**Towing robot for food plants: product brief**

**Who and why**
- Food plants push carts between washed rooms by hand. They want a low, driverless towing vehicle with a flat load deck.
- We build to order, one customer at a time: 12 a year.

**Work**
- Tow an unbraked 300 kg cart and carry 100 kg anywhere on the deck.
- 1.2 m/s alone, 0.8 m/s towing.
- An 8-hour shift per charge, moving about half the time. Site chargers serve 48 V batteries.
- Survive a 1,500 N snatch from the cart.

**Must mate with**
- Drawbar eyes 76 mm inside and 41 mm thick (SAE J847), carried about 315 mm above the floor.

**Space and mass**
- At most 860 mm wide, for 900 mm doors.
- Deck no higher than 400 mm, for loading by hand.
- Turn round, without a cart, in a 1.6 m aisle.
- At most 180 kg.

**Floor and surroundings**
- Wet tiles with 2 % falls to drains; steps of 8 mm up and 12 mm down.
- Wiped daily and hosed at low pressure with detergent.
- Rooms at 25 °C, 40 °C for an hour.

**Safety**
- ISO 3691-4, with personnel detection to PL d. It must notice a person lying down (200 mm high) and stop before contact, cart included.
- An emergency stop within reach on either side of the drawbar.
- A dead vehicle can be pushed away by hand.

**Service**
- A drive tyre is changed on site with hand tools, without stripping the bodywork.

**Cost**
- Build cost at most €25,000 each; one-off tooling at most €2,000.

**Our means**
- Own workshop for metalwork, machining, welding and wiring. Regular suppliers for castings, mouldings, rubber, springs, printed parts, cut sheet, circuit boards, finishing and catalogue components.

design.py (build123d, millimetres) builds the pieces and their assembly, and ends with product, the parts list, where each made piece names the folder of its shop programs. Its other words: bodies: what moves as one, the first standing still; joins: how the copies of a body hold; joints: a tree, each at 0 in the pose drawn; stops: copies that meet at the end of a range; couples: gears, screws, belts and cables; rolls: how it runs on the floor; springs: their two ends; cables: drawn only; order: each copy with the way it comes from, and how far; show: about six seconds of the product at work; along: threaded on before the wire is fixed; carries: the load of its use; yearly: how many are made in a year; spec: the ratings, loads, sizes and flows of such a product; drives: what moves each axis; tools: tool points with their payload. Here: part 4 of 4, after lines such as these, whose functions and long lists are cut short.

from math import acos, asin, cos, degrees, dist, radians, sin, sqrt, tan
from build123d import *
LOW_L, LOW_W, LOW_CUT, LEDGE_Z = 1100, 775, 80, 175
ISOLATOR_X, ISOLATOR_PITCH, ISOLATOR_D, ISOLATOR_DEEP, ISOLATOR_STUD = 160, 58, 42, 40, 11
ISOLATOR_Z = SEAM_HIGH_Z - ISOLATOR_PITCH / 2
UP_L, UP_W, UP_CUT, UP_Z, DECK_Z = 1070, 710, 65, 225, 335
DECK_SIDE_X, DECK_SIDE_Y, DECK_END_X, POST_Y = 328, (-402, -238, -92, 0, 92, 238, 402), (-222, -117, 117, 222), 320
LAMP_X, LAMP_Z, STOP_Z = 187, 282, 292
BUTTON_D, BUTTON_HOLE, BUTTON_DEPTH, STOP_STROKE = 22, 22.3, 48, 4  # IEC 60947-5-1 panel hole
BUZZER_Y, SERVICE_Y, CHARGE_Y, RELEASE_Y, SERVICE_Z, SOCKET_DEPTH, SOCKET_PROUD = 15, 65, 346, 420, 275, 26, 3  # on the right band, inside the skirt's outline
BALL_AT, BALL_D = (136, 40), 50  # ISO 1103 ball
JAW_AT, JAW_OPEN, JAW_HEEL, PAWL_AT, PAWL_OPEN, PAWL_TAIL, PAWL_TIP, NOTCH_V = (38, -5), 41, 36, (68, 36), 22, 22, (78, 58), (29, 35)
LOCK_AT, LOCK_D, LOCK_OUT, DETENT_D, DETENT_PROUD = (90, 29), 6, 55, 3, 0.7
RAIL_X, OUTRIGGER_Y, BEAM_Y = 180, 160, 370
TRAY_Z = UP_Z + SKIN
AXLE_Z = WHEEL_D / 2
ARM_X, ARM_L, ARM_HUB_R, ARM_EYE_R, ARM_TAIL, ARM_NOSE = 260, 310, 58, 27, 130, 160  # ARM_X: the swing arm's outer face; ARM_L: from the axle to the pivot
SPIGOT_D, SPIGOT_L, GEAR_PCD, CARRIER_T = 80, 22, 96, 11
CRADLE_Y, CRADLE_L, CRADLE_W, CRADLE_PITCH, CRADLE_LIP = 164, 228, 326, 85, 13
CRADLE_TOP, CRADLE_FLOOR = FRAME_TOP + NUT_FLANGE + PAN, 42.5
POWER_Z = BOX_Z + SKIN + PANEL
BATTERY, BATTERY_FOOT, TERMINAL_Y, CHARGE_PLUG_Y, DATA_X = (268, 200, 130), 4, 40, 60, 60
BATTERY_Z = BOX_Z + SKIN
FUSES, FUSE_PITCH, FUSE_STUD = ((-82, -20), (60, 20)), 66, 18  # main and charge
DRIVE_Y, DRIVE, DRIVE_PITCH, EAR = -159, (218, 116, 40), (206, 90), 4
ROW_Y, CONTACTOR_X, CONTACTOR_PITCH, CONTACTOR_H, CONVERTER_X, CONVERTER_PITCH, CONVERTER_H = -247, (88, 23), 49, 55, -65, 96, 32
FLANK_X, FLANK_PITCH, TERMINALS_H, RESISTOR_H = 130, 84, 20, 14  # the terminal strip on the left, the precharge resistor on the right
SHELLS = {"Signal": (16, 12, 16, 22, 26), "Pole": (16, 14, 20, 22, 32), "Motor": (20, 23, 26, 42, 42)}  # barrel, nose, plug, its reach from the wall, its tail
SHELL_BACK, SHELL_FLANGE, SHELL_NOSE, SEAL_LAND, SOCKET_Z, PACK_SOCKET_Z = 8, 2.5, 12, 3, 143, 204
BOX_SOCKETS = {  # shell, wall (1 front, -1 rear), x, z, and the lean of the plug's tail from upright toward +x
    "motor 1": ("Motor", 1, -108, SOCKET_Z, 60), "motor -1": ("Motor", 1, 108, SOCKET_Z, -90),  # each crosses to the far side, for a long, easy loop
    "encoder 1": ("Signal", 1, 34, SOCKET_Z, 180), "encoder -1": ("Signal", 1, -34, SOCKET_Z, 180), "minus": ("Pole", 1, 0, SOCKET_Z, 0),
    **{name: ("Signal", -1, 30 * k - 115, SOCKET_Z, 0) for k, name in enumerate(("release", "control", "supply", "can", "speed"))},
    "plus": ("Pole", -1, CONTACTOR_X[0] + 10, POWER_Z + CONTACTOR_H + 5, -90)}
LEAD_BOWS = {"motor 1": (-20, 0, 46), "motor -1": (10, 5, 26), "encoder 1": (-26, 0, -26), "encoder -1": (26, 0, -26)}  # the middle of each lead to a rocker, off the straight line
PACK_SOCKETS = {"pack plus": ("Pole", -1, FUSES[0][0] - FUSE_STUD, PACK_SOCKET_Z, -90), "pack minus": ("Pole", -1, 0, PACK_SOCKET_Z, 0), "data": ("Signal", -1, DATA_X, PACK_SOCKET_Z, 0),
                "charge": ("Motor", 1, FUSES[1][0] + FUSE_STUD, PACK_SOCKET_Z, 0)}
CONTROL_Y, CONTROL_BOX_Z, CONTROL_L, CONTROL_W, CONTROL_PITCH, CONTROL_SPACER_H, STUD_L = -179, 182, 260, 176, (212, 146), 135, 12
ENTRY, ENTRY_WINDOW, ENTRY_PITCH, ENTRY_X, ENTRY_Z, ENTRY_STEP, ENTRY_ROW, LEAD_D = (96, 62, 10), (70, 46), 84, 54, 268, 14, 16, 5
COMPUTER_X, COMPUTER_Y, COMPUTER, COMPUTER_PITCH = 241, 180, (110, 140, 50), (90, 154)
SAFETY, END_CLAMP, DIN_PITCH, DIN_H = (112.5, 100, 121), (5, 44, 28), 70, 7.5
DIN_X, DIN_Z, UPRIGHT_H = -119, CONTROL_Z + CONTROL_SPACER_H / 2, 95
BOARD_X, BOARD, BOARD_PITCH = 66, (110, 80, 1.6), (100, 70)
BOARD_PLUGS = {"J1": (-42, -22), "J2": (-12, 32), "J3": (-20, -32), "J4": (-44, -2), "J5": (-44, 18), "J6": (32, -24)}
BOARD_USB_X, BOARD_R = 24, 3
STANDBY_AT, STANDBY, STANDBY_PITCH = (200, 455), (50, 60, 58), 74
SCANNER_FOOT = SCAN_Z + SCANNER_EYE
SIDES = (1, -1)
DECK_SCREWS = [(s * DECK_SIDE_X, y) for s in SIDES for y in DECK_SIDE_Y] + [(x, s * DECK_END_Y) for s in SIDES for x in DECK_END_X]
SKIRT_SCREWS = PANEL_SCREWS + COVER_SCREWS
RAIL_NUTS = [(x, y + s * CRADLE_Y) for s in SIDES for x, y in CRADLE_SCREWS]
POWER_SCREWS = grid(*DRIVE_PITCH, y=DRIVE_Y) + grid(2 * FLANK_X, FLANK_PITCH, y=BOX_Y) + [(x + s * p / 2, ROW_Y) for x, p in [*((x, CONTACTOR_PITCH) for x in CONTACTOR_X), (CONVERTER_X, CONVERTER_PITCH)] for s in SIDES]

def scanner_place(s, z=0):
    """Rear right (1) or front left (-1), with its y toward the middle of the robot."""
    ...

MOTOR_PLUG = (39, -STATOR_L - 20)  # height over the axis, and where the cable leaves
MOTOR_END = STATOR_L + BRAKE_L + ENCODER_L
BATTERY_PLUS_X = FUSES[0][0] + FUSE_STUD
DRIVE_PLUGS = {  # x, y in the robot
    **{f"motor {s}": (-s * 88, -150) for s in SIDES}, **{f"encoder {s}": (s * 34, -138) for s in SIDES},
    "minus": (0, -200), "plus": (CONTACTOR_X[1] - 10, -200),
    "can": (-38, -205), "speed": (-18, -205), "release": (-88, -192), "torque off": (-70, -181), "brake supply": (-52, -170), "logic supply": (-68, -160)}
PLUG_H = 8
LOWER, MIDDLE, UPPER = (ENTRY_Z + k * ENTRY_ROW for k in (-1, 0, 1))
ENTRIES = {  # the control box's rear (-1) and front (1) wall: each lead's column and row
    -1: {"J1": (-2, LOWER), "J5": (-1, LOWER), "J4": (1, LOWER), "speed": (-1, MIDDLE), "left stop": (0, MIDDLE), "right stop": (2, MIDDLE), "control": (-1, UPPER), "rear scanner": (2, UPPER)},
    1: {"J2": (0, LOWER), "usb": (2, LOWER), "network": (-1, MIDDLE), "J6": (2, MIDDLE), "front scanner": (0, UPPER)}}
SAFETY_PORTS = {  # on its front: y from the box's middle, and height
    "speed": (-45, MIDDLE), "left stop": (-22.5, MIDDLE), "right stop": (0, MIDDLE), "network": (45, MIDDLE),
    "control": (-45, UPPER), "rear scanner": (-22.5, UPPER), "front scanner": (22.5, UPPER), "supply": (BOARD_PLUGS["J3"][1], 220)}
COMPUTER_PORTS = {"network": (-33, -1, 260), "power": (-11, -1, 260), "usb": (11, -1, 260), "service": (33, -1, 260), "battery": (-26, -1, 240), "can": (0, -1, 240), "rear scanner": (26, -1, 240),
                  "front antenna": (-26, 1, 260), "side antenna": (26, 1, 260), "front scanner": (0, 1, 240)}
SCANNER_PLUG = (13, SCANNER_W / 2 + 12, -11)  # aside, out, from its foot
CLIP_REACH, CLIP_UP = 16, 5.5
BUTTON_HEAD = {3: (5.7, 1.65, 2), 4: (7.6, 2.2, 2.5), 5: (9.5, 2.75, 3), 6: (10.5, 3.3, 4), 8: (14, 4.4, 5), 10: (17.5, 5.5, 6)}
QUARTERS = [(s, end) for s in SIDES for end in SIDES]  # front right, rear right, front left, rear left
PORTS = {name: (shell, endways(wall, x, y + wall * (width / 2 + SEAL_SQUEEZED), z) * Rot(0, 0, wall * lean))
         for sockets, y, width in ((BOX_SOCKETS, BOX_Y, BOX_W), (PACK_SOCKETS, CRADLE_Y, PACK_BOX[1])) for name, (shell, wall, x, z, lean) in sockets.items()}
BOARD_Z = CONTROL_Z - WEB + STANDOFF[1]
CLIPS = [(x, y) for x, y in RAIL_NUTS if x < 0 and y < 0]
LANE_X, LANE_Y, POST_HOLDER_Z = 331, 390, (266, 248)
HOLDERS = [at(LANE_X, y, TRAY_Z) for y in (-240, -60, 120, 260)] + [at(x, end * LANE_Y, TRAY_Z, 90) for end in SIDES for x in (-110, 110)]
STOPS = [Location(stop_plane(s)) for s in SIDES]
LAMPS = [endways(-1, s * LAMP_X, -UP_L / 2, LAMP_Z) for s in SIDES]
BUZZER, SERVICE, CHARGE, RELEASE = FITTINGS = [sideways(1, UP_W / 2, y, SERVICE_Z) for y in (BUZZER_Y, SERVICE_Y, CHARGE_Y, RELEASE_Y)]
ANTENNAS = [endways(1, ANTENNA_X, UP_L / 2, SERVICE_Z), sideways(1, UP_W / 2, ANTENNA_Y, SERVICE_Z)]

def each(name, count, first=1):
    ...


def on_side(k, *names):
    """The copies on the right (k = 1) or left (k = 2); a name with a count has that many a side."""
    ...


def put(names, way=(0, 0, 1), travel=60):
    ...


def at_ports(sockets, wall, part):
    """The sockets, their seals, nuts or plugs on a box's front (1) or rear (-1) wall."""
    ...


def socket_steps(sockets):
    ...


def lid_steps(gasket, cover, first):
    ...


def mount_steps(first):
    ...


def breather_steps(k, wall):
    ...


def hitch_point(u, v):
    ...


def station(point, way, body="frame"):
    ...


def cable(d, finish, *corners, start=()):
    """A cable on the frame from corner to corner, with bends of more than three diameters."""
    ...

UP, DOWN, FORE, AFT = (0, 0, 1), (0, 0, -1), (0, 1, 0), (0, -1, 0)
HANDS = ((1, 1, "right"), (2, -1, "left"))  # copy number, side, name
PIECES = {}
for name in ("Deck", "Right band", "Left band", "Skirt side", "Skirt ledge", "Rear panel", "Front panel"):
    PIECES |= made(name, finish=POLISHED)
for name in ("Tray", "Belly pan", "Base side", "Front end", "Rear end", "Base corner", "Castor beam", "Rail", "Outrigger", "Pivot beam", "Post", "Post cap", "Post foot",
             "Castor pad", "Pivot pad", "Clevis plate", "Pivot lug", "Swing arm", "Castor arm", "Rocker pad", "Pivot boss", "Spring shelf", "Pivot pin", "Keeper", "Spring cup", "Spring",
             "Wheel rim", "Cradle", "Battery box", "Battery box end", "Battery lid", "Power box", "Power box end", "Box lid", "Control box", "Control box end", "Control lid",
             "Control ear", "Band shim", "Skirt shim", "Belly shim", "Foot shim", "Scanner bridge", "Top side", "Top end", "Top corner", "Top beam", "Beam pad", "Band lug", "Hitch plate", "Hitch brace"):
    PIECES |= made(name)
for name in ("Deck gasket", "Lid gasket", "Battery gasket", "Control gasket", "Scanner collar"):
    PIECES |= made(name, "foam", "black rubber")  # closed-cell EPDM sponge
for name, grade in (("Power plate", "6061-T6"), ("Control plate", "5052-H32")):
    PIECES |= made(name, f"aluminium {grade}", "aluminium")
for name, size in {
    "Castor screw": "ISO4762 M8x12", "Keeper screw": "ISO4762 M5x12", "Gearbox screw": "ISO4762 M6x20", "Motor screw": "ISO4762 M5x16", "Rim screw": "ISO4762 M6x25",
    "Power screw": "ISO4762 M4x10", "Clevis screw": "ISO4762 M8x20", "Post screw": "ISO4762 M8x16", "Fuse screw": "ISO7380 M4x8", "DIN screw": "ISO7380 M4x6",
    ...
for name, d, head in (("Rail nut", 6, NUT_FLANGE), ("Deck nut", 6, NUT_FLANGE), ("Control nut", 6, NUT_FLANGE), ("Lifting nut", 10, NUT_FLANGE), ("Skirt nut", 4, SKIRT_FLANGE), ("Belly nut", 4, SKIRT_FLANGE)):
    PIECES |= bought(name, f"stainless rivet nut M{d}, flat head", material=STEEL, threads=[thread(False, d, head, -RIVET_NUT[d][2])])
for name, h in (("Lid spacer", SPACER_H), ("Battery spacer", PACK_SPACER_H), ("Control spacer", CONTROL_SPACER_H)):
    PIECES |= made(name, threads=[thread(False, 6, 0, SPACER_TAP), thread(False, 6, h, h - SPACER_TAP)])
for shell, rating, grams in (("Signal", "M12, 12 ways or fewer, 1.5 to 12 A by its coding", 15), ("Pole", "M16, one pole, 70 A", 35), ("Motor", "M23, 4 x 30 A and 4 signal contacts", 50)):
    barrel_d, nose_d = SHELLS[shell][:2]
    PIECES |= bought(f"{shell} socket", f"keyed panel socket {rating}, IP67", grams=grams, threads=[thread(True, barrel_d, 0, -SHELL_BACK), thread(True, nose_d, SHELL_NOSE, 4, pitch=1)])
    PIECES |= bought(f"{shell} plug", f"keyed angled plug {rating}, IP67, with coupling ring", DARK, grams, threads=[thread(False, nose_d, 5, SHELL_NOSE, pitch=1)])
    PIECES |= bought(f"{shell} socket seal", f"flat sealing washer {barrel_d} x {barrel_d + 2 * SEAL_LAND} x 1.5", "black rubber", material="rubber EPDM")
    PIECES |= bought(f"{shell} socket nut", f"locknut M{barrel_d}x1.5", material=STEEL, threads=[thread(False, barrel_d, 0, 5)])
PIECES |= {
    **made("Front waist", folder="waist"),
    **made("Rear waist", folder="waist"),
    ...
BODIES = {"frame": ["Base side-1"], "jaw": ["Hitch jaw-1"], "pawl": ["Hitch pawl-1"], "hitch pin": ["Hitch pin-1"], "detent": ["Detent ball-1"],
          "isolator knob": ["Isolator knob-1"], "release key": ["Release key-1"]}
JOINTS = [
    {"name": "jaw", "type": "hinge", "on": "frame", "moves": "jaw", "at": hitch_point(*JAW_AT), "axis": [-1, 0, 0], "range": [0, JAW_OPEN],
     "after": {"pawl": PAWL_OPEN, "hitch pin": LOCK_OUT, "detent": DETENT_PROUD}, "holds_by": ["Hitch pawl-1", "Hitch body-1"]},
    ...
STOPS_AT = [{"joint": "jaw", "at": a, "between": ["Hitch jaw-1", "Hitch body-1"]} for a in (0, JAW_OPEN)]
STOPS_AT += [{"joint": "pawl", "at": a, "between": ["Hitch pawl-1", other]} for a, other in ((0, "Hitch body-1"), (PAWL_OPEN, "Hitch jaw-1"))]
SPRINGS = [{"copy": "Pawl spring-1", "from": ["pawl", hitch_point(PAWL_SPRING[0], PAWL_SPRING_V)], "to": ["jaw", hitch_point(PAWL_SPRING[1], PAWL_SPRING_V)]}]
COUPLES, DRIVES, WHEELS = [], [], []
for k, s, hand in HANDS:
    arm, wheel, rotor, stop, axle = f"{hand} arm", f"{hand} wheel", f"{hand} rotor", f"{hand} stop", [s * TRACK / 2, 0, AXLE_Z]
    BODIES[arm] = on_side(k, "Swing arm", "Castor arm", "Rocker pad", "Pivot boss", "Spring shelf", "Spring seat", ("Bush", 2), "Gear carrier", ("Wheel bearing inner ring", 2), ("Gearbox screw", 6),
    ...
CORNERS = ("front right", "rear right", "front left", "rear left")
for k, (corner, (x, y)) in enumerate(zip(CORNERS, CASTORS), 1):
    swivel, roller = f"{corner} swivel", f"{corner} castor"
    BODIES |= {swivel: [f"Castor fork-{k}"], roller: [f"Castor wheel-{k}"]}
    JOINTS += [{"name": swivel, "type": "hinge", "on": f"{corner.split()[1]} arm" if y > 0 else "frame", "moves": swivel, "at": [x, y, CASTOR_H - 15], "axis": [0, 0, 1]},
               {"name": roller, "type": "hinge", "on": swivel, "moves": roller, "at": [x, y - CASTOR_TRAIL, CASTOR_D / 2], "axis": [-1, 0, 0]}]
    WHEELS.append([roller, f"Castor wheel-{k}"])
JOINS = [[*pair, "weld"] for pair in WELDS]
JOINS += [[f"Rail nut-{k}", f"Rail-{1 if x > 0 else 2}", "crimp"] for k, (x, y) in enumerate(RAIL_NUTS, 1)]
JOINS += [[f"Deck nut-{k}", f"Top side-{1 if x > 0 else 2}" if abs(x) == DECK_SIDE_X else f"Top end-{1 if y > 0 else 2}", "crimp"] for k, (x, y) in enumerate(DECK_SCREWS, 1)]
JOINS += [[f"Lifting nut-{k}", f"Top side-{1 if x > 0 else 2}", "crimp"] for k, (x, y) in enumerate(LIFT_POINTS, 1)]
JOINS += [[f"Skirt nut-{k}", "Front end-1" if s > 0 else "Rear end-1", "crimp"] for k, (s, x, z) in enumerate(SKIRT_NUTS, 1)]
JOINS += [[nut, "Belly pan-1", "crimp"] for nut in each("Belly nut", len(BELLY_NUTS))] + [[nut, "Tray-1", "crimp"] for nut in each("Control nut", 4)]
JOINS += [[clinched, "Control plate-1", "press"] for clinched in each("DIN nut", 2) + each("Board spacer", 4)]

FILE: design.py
JOINS += [[f"Bush-{k}", f"Pivot boss-{2 - k % 2}", "press"] for k in range(1, 5)] + [[*on_side(k, "Tyre band", "Wheel rim"), "press"] for k in (1, 2)]  # the knurl's crests stand proud of the seat as drawn
JOINS += [[stuck, "Tray-1", "glue"] for stuck in each("Cable holder", len(HOLDERS)) + each("Scanner collar", 2)] + [[f"Cable holder-{len(HOLDERS) + k}", f"Post-{k}", "glue"] for k in (1, 2)]
JOINS += [[unit, "DIN rail-1", "snap"] for unit in ["Safety controller-1", *each("End clamp", 2)]]


def castor(k):
    return [put([f"Castor {part}-{k}" for part in ("plate", "fork", "wheel")], DOWN, 150), put(each("Castor screw", 4, 4 * k - 3), DOWN)]


ORDER = [
    {"put": ["Castor beam-1"]}, put("Rail-1"), put("Rail-2"), put(each("Outrigger", 4)), put(each("Pivot beam", 2)), put(each("Spring bracket", 2)), put(each("Pivot pad", 2), DOWN),
    put(each("Post", 4), travel=200), put(each("Post cap", 4)), put(each("Post foot", 4), DOWN), put(each("Base side", 4)), put(each("Base corner", 4)), put(["Front end-1", "Rear end-1"]),
    put(each("Castor pad", 2), DOWN), put(each("Rail nut", len(RAIL_NUTS))), put(each("Skirt nut", 4), FORE), put(each("Skirt nut", 6, 5), AFT), *castor(2), *castor(4),
    put(each("Bump buffer", 2), DOWN), put(each("Spring rod", 2), DOWN), put(each("Jam nut", 2)), put(each("Jam nut", 2, 3), DOWN, 140), put(each("Spring cup", 2), DOWN, 140),
    put(each("Spring", 2), DOWN, 140)]
for k, s, hand in HANDS:  # each rocker is pinned in its clevis on the bench; its wheel goes on, and comes off, on the vehicle
    out, inward = (s, 0, 0), (-s, 0, 0)
    ORDER += [
        {"group": f"{hand} rocker", "steps": [
            {"put": [f"Swing arm-{k}"]}, put(f"Castor arm-{k}", out), put(f"Pivot boss-{k}", out), put(f"Rocker pad-{k}"), put(f"Spring shelf-{k}", inward), put(f"Bush-{k}", inward), put(f"Bush-{k + 2}", out),
            {"group": f"{hand} clevis", "steps": [{"put": [f"Clevis plate-{k}"]}, put(on_side(k, ("Pivot lug", 2)), DOWN)]},
            put(f"@{hand} clevis", travel=90), put(f"Pivot pin-{k}", out, 120), {"put": [f"Keeper-{k}"], "path": [[0, 0, 8], [s * 90, 0, 0]]}, put(on_side(k, ("Keeper screw", 2)), out),
            put(on_side(k, "Gear carrier", "Gear housing", "Sun shaft", ("Wheel bearing inner ring", 2), ("Wheel bearing outer ring", 2), "Wheel seal"), out), put(on_side(k, ("Gearbox screw", 6)), inward),
            put(f"Motor seal-{k}", inward),
            put(on_side(k, "Motor stator", "Motor rotor", "Motor front bearing", "Motor rear bearing", "Motor brake", "Motor encoder"), inward), put(on_side(k, ("Motor screw", 4)), inward, 180),
            *castor(2 * k - 1), put(f"Spring seat-{k}")]},
        put(f"@{hand} rocker", DOWN, 220), put(on_side(k, ("Clevis washer", 4)), DOWN), put(on_side(k, ("Clevis screw", 4)), DOWN),
        {"group": f"{hand} road wheel", "steps": [{"put": [f"Wheel rim-{k}"]}, put(on_side(k, "Tyre band", "Tyre"), out)]}, put(f"@{hand} road wheel", out, 140), put(on_side(k, ("Rim screw", 8)), out)]
ORDER += [
    put(each("Droop stop", 2), DOWN), put(each("Jam nut", 2, 5), DOWN),
    {"group": "power box", "steps": [
        {"put": ["Cradle-2"]}, *mount_steps(1),
        {"group": "box shell", "steps": [
            {"put": ["Power box-1"]}, put(each("Sink stud", 4), DOWN), put(each("Power box end", 2), travel=130), put("Heat sink-1", DOWN), put(each("Sink nut", 4), DOWN),
            {"group": "power plate", "steps": [{"put": ["Power plate-1"]}, put(["Servo drive-1", "Converter-1", "Terminal strip-1", "Precharge resistor-1", *each("Contactor", 2)]), put(each("Power screw", len(POWER_SCREWS)))]},
            put("@power plate", travel=130), *socket_steps(BOX_SOCKETS), *breather_steps(1, -1)]},
        put("@box shell", travel=130), put(each("Lid spacer", 4), travel=130), *lid_steps("Lid gasket-1", "Box lid-1", 1)]},
    {"group": "battery box", "steps": [
        {"put": ["Cradle-1"]}, *mount_steps(5),
        {"group": "battery shell", "steps": [{"put": ["Battery box-1"]}, put(each("Battery box end", 2), travel=190), *socket_steps(PACK_SOCKETS),
                                             put("Valve seal-1", FORE), put("Relief valve-1", FORE), put("Valve nut-1", AFT, 10)]},
        put("@battery shell", travel=150), put("Battery-1", travel=190), put(each("Battery spacer", 4), travel=190), put(["Main fuse-1", "Charge fuse-1"]), put(each("Fuse screw", 4)),
        *lid_steps("Battery gasket-1", "Battery lid-1", 5)]},
    put("@power box", travel=280), put("@battery box", travel=280), put(each("Cable clip", len(CLIPS))), put(each("Cradle screw", len(RAIL_NUTS))),
    *(put(f"Cable holder-{len(HOLDERS) + k}", way, 20) for k, way in ((1, FORE), (2, AFT))),
    {"group": "upper tier", "steps": [
        {"put": ["Tray-1"]}, put("Front waist-1", DOWN), put("Rear waist-1", DOWN), put("Right band-1", (1, 0, 0)), put("Left band-1", (-1, 0, 0)), put(each("Control nut", 4)),
        put(each("Levelling screw", 6), DOWN), put(each("Levelling nut", 6)), put(each("Levelling nut", 6, 7)), put(each("Scanner collar", 2)),
        *(step for k, s, hand in HANDS for step in ({"group": f"{hand} scanner", "steps": [{"put": [f"Scanner bridge-{k}"]}, put(f"Scanner-{k}", DOWN), put(on_side(k, ("Scanner screw", 4)))]}, put(f"@{hand} scanner", travel=160))),
        put(each("Bridge nut", 6)),
        *(step for k, s, hand in HANDS for step in (put(on_side(k, "Stop body", "Stop button"), (s, -1, 0)), put(f"Panel nut-{k}", (-s, 1, 0), 55), put(on_side(k, "Lamp body", "Lamp lens"), AFT))),
        put(each("Panel nut", 2, 3), FORE, 55), put("Antenna-1", FORE), put("Antenna nut-1", AFT),
        put(["Buzzer-1", "Service socket-1", "Charge socket-1", "Antenna-2"], (1, 0, 0)), put(["Release switch-1", "Release key-1"], (1, 0, 0)), put([*each("Panel nut", 4, 5), "Antenna nut-2"], (-1, 0, 0), 55),
        put(["Computer-1", "Standby pack-1"], travel=130), put(each("Computer screw", 6), DOWN), put(each("Computer nut", 6)), put(each("Cable holder", len(HOLDERS))),
        {"group": "upper frame", "steps": [
            {"put": ["Top side-1"]}, put(each("Top beam", 3)), put("Top side-2"), put(each("Top corner", 4)), put(each("Top end", 2)), put(each("Beam pad", 4), DOWN), put(["Hitch plate-1", *each("Band lug", 4)], DOWN),
            put(each("Hitch brace", 2), DOWN), put(each("Deck nut", len(DECK_SCREWS)) + each("Lifting nut", 4))]},
        put("@upper frame", travel=120), put(each("Band shim", 4), travel=110), put(each("Band washer", 4), FORE), put(each("Band screw", 4), FORE), put(each("Band washer", 4, 5), AFT), put(each("Band screw", 4, 5), AFT),
        put(["Hitch body-1", "Hitch jaw-1", "Hitch pawl-1", "Pawl spring-1", "Hitch pin-1", "Detent ball-1"], AFT), put(each("Hitch washer", 4), AFT), put(each("Hitch bolt", 4), AFT)]},
    put("@upper tier", travel=160), put(each("Post washer", 8)), put(each("Post screw", 8)),
    {"group": "belly", "steps": [{"put": ["Belly pan-1"]}, put(each("Belly nut", 9), FORE), put(each("Belly nut", 9, 10), AFT), put(each("Foot shim", 4))]},
    put("@belly", DOWN, 120), put(each("Belly screw", 4), DOWN)]
for k, s, hand in HANDS:
    ORDER += [{"group": f"{hand} cover", "steps": [{"put": [f"Skirt ledge-{k}"]}, put(f"Skirt side-{k}", DOWN)]}, put(f"@{hand} cover", (s, 0, 0), 200)]
ORDER += [
    *({"put": [f"Skirt shim-{k}"], "path": [[-s * 30, 0, 0], [0, end * 30, 0]]} for k, (s, end) in enumerate(QUARTERS, 1)), put(each("Belly shim", 2), DOWN),
    put("Front panel-1", FORE, 200),  # the isolator's two leads are bolted on and its cover is shut at the bench; they are long enough to draw the rear panel right out
    {"group": "rear panel", "steps": [{"put": ["Rear panel-1"]}, put(["Isolator body-1", "Isolator knob-1", "Isolator cover-1"], AFT, 100), put(each("Isolator screw", 2), AFT),
                                      put(each("Isolator nut", 2), FORE)]},
    put("@rear panel", AFT, 200), put(each("Skirt screw", len(SKIRT_SCREWS)), FORE), put(each("Skirt screw", len(SKIRT_SCREWS), len(SKIRT_SCREWS) + 1) + each("Isolator frame screw", 2), AFT),
    *({"put": at_ports(sockets, wall, "plug"), "path": [[0, 8 * wall, 0], [0, 0, rise], [0, -wall * aside, 0], [0, 0, 200]]}  # through the hatch, and in under a top beam
      for sockets, wall, rise, aside in ((BOX_SOCKETS, 1, 90, 20), (BOX_SOCKETS, -1, 90, 80), (PACK_SOCKETS, 1, 48, 80), (PACK_SOCKETS, -1, 48, 20))),
    {"group": "control box", "steps": [
        {"put": ["Control box-1"]}, put(each("Control stud", 4), travel=150), put(each("Control box end", 2), travel=150), *(put(f"Control ear-{k}", (s, 0, 0)) for k, s, hand in HANDS),
        {"group": "controls", "steps": [
            {"put": ["Control plate-1"]}, put(each("Board spacer", 4), DOWN), put(each("DIN nut", 2), (-1, 0, 0)), put("IO board-1"), put(each("Board screw", 4)),
            put("DIN rail-1", (1, 0, 0)), put(each("DIN screw", 2), (1, 0, 0)), {"put": ["Safety controller-1"], "path": [[8, 0, 0], [0, 0, 150]]}, put(each("End clamp", 2), (1, 0, 0))]},
        put("@controls", travel=150), *breather_steps(2, 1),
        *(step for k, name, out, inward in ((1, "Front entry-1", FORE, AFT), (2, "Rear entry-1", AFT, FORE))
          for step in (put(f"Entry gasket-{k}", out), put(name, out), put(on_side(k, ("Entry screw", 2)), out), put(on_side(k, ("Entry nut", 2)), inward, 10))),
        put(each("Control spacer", 4), travel=150), *lid_steps("Control gasket-1", "Control lid-1", 9)]},
    put("@control box", travel=170), put(each("Control screw", 4)),  # between two top beams; unplugged, it lifts out the same way to bare the power box
    put("Deck gasket-1"), put("Deck-1"), put(each("Deck screw", len(DECK_SCREWS)) + each("Lifting screw", 4))]

# Supply rails
#   48 V: battery, 21 A rated and 64 A peak, 10 mm2 cores: plus, 60 A fuse, isolator, contactor 1, contactor 2, servo drive, minus.
#     Contactor 2 closes first; the resistor across contactor 1 charges the drive at 1.2 A, and contactor 1 closes a second later.
#   Charge, 58 V 15 A, 2.5 mm2 cores: socket on the right band, 20 A fuse on the pack, its charge relay. Only the charger's pilot closes that relay,
#     so the lead is dead at other times. The pack's output stays on, and the computer, told by CAN, won't drive.
#   24 V: converter, 6 A, fed ahead of the contactors: the terminal strip, and the I/O board's fused branches to computer, safety controller with scanners, lamps and buzzer.
#   24 V keep-alive, 0.5 A: from the terminal strip straight to the drive's logic supply. Encoders, sin/cos outputs and CAN thus work from switch-on
#     and through every stop, with both contactors open.
#   24 V for the brakes, 0.6 A: from the terminal strip through the make contacts of both contactors in series to the drive's brake supply.
#     Either contactor, as it drops, thus applies both brakes, whatever the drive does.
#   24 V standby, 0.8 Ah, trickle charged from the terminal strip: through the key switch to the drive's forced-release input, which frees the brakes
#     of a dead robot for an hour. The key's break contact lies in the contactors' coil circuit, so it can't drive meanwhile.
#   5 V: regulator on the I/O board, 0.5 A, for its controller.
# Loads and inputs
#   Each motor with its brake: one channel of the servo drive, by a 12 mm cable of 4 x 2.5 + 2 x 0.5 mm2. Each encoder: the same channel, by its own screened cable.
#   Safety controller, inputs: stop buttons (4), scanners (4), mirror contacts (2), reset (1), and both encoders' sin/cos, passed on by the drive.
#     Outputs: safe torque off (2) and contactor coils (2), by way of the terminal strip, and the scanners' field sets (4).
#   Green buttons: lamp and contact to the I/O board, which passes the reset contact on to the safety controller. Buzzer: an output of the I/O board.
#   Computer: CAN to the drive and to the battery (charge, cell voltages, temperature), Ethernet to the safety controller, both scanners and the service socket,
#     USB to the I/O board, coax to both antennas.
# Starting
#   In rooms that its map marks as wet, the computer holds starts to 0.05 m/s2; elsewhere to 0.1.
# Stopping
#   The robot runs at 1.2 m/s alone and tows at 0.8. No sensor tells the safety controller of a cart, so it picks the fields by wheel speed and sizes each
#     for the worst train: 300 kg behind, 100 kg on the deck, a wet floor (friction 0.2) that falls 2 %, 10 % overspeed, 0.2 s of response and 0.25 m to spare.
#     Ahead they reach 0.6 m up to 0.3 m/s, 2.2 m up to 0.8 and 4.4 m up to 1.2; at the rear only the flanks, which leaves out the cart.
#     In reverse it allows 0.1 m/s and guards 0.6 m behind the skirt, with a notch for the drawbar; turning on the spot, all round.
#   A scanner's trip is a stop of category 1: the drive brakes with 170 N, under the wet grip, so the tyres keep rolling and hold the heading. The safety
#     controller watches the speed fall, and takes the torque off and drops the contactors at standstill, or at once if it doesn't fall.
#   A stop button, a fault or a lost supply drops the contactors and the brakes at once; a skid then ends within the same field.
#   After any stop the field stays as it was, and no restart is taken, for 7 s, so that locked wheels never pass for standstill.
# Crimped lugs and ties are left out
def harness():
    red, black, grey, green, orange, yellow, violet = (f"{colour} rubber" for colour in ("red", "black", "grey", "green", "orange", "yellow", "violet"))
    point = lambda place, *local: tuple((place * Pos(*local)).position)
    inner = lambda name, *leads: [point(PORTS[name][1], 0, 0, -SHELL_BACK - lead) for lead in (0, *leads)]
    plug = lambda name, *leads: [point(PORTS[name][1], 0, SHELLS[PORTS[name][0]][4] + lead, SHELLS[PORTS[name][0]][3]) for lead in (0, *leads)]
    behind = lambda place, depth, lead, aside=0: [point(place, aside, 0, -z) for z in (depth, depth + lead)]

    # in the battery box
    z, (main, charge), terminals = BATTERY_Z + BATTERY[2] + 19, [CRADLE_Y + y for x, y in FUSES], CRADLE_Y + CHARGE_PLUG_Y
    charge_x, charge_y = FUSES[1][0], inner("charge")[0][1]
    cables = [
        cable(7, red, (BATTERY_PLUS_X, CRADLE_Y + TERMINAL_Y - 6, z), (BATTERY_PLUS_X, main + 5, z)),
        cable(7, red, (FUSES[0][0] - FUSE_STUD, main - 5, z), *inner("pack plus")),
        cable(7, black, (0, CRADLE_Y - TERMINAL_Y - 6, z), *inner("pack minus")),
        cable(5, violet, (DATA_X, CRADLE_Y - CHARGE_PLUG_Y - 7, z), *inner("data")),
        cable(4, red, (12, terminals - 5, z), (charge_x - FUSE_STUD, terminals - 5, z), (charge_x - FUSE_STUD, charge + 5, z)),
        cable(4, red, (charge_x + FUSE_STUD, charge + 5, z), *inner("charge")),
        cable(5, black, (12, terminals + 5, z), (charge_x + FUSE_STUD - 6, terminals + 5, z), (charge_x + FUSE_STUD - 6, charge_y, z))]

    # in the power box
    z, top, stud, converter, resistor = SOCKET_Z, POWER_Z + DRIVE[2] + PLUG_H, POWER_Z + CONTACTOR_H, POWER_Z + CONVERTER_H + 4, POWER_Z + RESISTOR_H
    k1, k2 = CONTACTOR_X
    drive = lambda name, level=z: [(*DRIVE_PLUGS[name], level), (*DRIVE_PLUGS[name], top)]
    strip = lambda row, y, level: [(5 * row - FLANK_X, y, level), (5 * row - FLANK_X, y, POWER_Z + TERMINALS_H)]
    cables += [
        cable(7, red, (k1 + 10, inner("plus")[0][1], stud), (k1 + 10, ROW_Y - 4, stud)),
        cable(7, red, (k1 - 10, ROW_Y, stud), (k1 - 10, ROW_Y, z + 2), (k2 + 10, ROW_Y, z + 2), (k2 + 10, ROW_Y, stud)),
        cable(7, red, (k2 - 10, ROW_Y, stud), (k2 - 10, ROW_Y, z + 2), *drive("plus", z + 2)),
        cable(7, black, *inner("minus"), *drive("minus")),
        cable(3, red, (k1 + 7, ROW_Y - 3, stud - 6), (k1 - 3, -260, stud - 6), (CONVERTER_X + 28, -260, stud - 6), (CONVERTER_X + 28, -260, converter)),
        cable(3, black, (0, -208, top - 2), (0, -228, top + 2), (CONVERTER_X + 28, -228, top + 2), (CONVERTER_X + 28, -228, converter)),
        cable(3, red, (FLANK_X, -212, resistor), (FLANK_X, -212, stud - 4), (FLANK_X - 8, ROW_Y, stud - 4), (k1 + 14, ROW_Y, stud - 4)),
        cable(3, red, (FLANK_X, -160, resistor), (FLANK_X, -160, stud - 4), (k1 - 10, -205, stud - 4), (k1 - 10, ROW_Y + 4, stud - 4)),
        cable(4, grey, *inner("supply", 13), (-80, -236, z - 10), (-80, -236, converter)),
        cable(3, grey, (-98, -232, converter), (-98, -232, top + 6), *strip(1, -203, top + 6)),
        cable(5, grey, *inner("release", 14), *strip(-1, -215, z)),
        cable(5, yellow, *inner("control", 14), *strip(1, -213, z)),
        cable(5, violet, *inner("can", 14), *drive("can")),
        cable(5, yellow, *inner("speed", 6), *drive("speed")),
        *(cable(4, grey, (x + 6, ROW_Y + 24, POWER_Z + 40), (x + 6, ROW_Y + 24, z + 18), *strip(-1, y, z + 18)) for x, y in ((k1, -160), (k2, -198))),
        *(cable(4, finish, *strip(1, DRIVE_PLUGS[name][1], top + 16)[::-1], *drive(name, top + 16)) for name, finish in (("release", grey), ("torque off", yellow), ("brake supply", grey), ("logic supply", red))),
        *(cable(8, orange, *inner(f"motor {s}", 9), *drive(f"motor {s}")) for s in SIDES),  # loose cores
        *(cable(5, green, *inner(f"encoder {s}"), *drive(f"encoder {s}")) for s in SIDES)]

    # in the lower tier
    clip, rail, (feed, back), isolator = CRADLE_TOP + CLIP_UP, -RAIL_X - CLIP_REACH, (ISOLATOR_Z - ISOLATOR_STUD, ISOLATOR_Z + ISOLATOR_STUD), ISOLATOR_DEEP + 12 - LOW_L / 2
    gap = -(POST_Y + BEAM_Y) / 2
    cables += [
        cable(7, red, *plug("pack plus", 64), (rail, -42, clip), (rail, gap, clip), (-122, gap, clip), (-122, gap, feed), (-122, -436, feed), (ISOLATOR_X, -436, feed), (ISOLATOR_X, isolator, feed)),
        cable(7, red, (ISOLATOR_X, isolator, back), (ISOLATOR_X, -436, back), (-60, -436, back), *plug("plus", 126)[::-1]),
        cable(7, black, *plug("pack minus", 26), *plug("minus", 87)[::-1])]
    for k, s, hand in HANDS:  # each motor's two cables hang free between the rocker and the box, bowed so that they are still slack at full droop
        for d, finish, name, out, up in ((12, orange, "motor", MOTOR_PLUG[1], MOTOR_PLUG[0]), (5, green, "encoder", -MOTOR_END - 8, 0)):
            outlet, tail = Vector(s * (ARM_X - SPIGOT_L + out), 0, AXLE_Z + up), plug(f"{name} {s}", 1)
            span = Vector(tail[0]) - outlet
            bow = station(outlet + span / 2 + LEAD_BOWS[f"{name} {s}"], span.normalized())
            cables.append(cable(d, finish, *tail[::-1], start=[station(outlet, (-s, 0, 0), f"{hand} arm"), bow]))

    # in the upper tier
    low, high, pad, near, far, lane = TRAY_Z + 4.5, TRAY_Z + 13, BOARD_Z + BOARD[2], -POST_Y - 21, -POST_Y - 29, [LANE_X + 7 * k - 10.5 for k in range(4)]
    grommets = {name: (ENTRY_X + k * ENTRY_STEP, z) for leads in ENTRIES.values() for name, (k, z) in leads.items()}
    entry = lambda name, *ys: [(grommets[name][0], y, grommets[name][1]) for y in ys]  # in line with its grommet
    socket = lambda name: (DIN_X + DIN_H + SAFETY[2] + PLUG_H, CONTROL_Y + SAFETY_PORTS[name][0], SAFETY_PORTS[name][1])
    safety = lambda name: [*entry(name, socket(name)[1]), socket(name)]
    board = lambda name, level: [(BOARD_X + BOARD_PLUGS[name][0], CONTROL_Y + BOARD_PLUGS[name][1], z) for z in (level, pad)]
    scanner = lambda s, k, lead: [point(scanner_place(s, SCANNER_FOOT), k * SCANNER_PLUG[0], SCANNER_PLUG[1] + out, SCANNER_PLUG[2]) for out in (0, lead)]

    def computer(name, lead):
        x, end, z = COMPUTER_PORTS[name]
        return [(COMPUTER_X + x, COMPUTER_Y + end * (COMPUTER[1] / 2 + PLUG_H + out), z) for out in (lead, 0)]

    def riser(name, z, *aft):
        """From a plug on the power box up through the hatch, and then aft."""
        x, wall_y = plug(name)[0][:2]
        return [plug(name)[0], *((x, y, z) for y in (wall_y, *aft))]

    def from_lane(name, x, y, z):
        """Through the holder behind the hatch, and up to the rear entry."""
        return [(x, y, z), (grommets[name][0], y, z), *entry(name, far - 3)]

    wall, usb = plug("speed")[0][1], (BOARD_X + BOARD_USB_X, CONTROL_Y + BOARD[1] / 2 - 4)
    cables += [
        cable(9, black, *behind(CHARGE, SOCKET_DEPTH, 204), *plug("charge", 43)[::-1]),
        cable(5, violet, *plug("data", 20), *computer("battery", 42)),
        cable(5, yellow, *riser("speed", MIDDLE), *entry("speed", wall), *safety("speed")),
        cable(5, yellow, *riser("control", UPPER), *entry("control", wall), *safety("control")),
        cable(5, grey, *riser("supply", LOWER, -332), *entry("J1", -332, -250), *board("J1", LOWER)),
        cable(5, violet, *riser("can", high, near), (lane[0], near, high), (lane[0], -270, low), (lane[0], 44, low), *computer("can", 58)),
        cable(5, grey, *riser("release", high, far), (lane[2], far, high), (lane[2], -270, low), (lane[2], 300, low), (280, 372, 245), *behind(RELEASE, BUTTON_DEPTH, 27, -3.5)[::-1]),
        cable(4, grey, *behind(RELEASE, BUTTON_DEPTH, 35, 3.5), *((STANDBY_AT[0] + STANDBY[0] / 2 + lead, STANDBY_AT[1], SERVICE_Z) for lead in (20, 0))),
        cable(5, grey, *behind(LAMPS[0], BUTTON_DEPTH, 22), *from_lane("J4", 165, -LANE_Y - 8, high), *entry("J4", -250), (68, -215, 236), *board("J4", 236)),
        cable(5, grey, *behind(LAMPS[1], BUTTON_DEPTH, 22), *from_lane("J5", -LAMP_X, -LANE_Y - 8, high), *entry("J5", -200), *board("J5", LOWER)),
        cable(5, yellow, *behind(STOPS[0], BUTTON_DEPTH, 20), (205, -410, 280), *from_lane("right stop", 150, 4 - LANE_Y, high), *safety("right stop")),
        cable(5, yellow, *behind(STOPS[1], BUTTON_DEPTH, 20), *from_lane("left stop", -215, 4 - LANE_Y, low), *safety("left stop")),
        cable(5, yellow, *scanner(1, 1, 20), (185, -368, UPPER), *entry("rear scanner", -368), *safety("rear scanner")),
        cable(5, green, *scanner(1, -1, 26), (215, -357, low), (lane[1], -357, low), (lane[1], 62, low), *computer("rear scanner", 40)),
        cable(5, green, *scanner(-1, 1, 20), (-160, LANE_Y - 8, low), (COMPUTER_X, LANE_Y - 8, low), *computer("front scanner", 45)),
        cable(5, yellow, *scanner(-1, -1, 23), (-160, LANE_Y + 8, low), (lane[3], LANE_Y + 8, low), (lane[3], 40, low), (lane[3], 40, UPPER), *entry("front scanner", 40), *safety("front scanner")),
        cable(5, green, *safety("network")[::-1], *entry("network", 0), *computer("network", 102)),
        cable(5, grey, *board("J2", LOWER)[::-1], *entry("J2", -20), *computer("power", 122)),
        cable(5, grey, *board("J3", SAFETY_PORTS["supply"][1])[::-1], socket("supply")),
        cable(LEAD_D, black, (*usb, pad), (*usb, LOWER), *entry("usb", -105, -40), *computer("usb", 142)),
        cable(LEAD_D, grey, *behind(BUZZER, SOCKET_DEPTH, 20), (300, -55, MIDDLE), *entry("J6", -55, -110), (98, -150, MIDDLE), *board("J6", MIDDLE)),
        cable(5, green, *behind(SERVICE, SOCKET_DEPTH, 10), *computer("service", 37)),
        cable(3, black, *behind(ANTENNAS[0], 14, 100), *computer("front antenna", 112)),
        cable(3, black, *behind(ANTENNAS[1], 14, 10), *computer("side antenna", 32))]
    return cables


def swivels(angle):
    return {f"{corner} swivel": angle for corner in CORNERS}


TOW_BALL = hitch_point(*BALL_AT)
product = {
    "name": "Stainless steel towing AGV",
    "yearly": 12,
    "pieces": PIECES,
    "bodies": BODIES,
    "joins": JOINS,
    "joints": JOINTS,
    "stops": STOPS_AT,
    "couples": COUPLES,
    "springs": SPRINGS,
    "drives": DRIVES,
    "rolls": {"along": [0, 1, 0], "wheels": WHEELS},
    "tools": [{"on": "Deck-1", "at": [0, 0, DECK_Z], "payload_kg": 100}],
    "carries": [{"on": ["Deck-1"], "newtons": 1000}],
    "cables": harness(),
    "order": ORDER,
    "show": [
        {"light": True, "seconds": 0.2}, {"move": {"detent": DETENT_PROUD}, "seconds": 0.1}, {"move": {"hitch pin": LOCK_OUT}, "seconds": 0.3},
        {"move": {"pawl": PAWL_OPEN}, "seconds": 0.3}, {"move": {"jaw": JAW_OPEN}, "seconds": 0.4},
        {"move": {"roll": -100, **swivels(180)}, "seconds": 0.6}, {"move": {"roll": -350}, "seconds": 0.9},
        {"move": {"jaw": 0}, "seconds": 0.4}, {"move": {"pawl": 0}, "seconds": 0.2}, {"move": {"hitch pin": 0}, "seconds": 0.3}, {"move": {"detent": 0}, "seconds": 0.1},
        {"move": {"roll": -200, **swivels(360)}, "seconds": 0.6}, {"move": {"roll": 900}, "seconds": 1.8}],
    "spec": {
        "grams": 150000,
        "size": [LOW_L / 2 + BUTTON_HEAD[4][1] - TOW_BALL[1] + BALL_D / 2, LOW_W, DECK_Z + BUTTON_HEAD[10][1]], "volts": 48, "run_hours": 8,
        "loads": [{"on": "Hitch body-1", "newtons": 1500, "way": [0, -1, 0], "at": TOW_BALL}]},  # snatch of a 300 kg cart
}
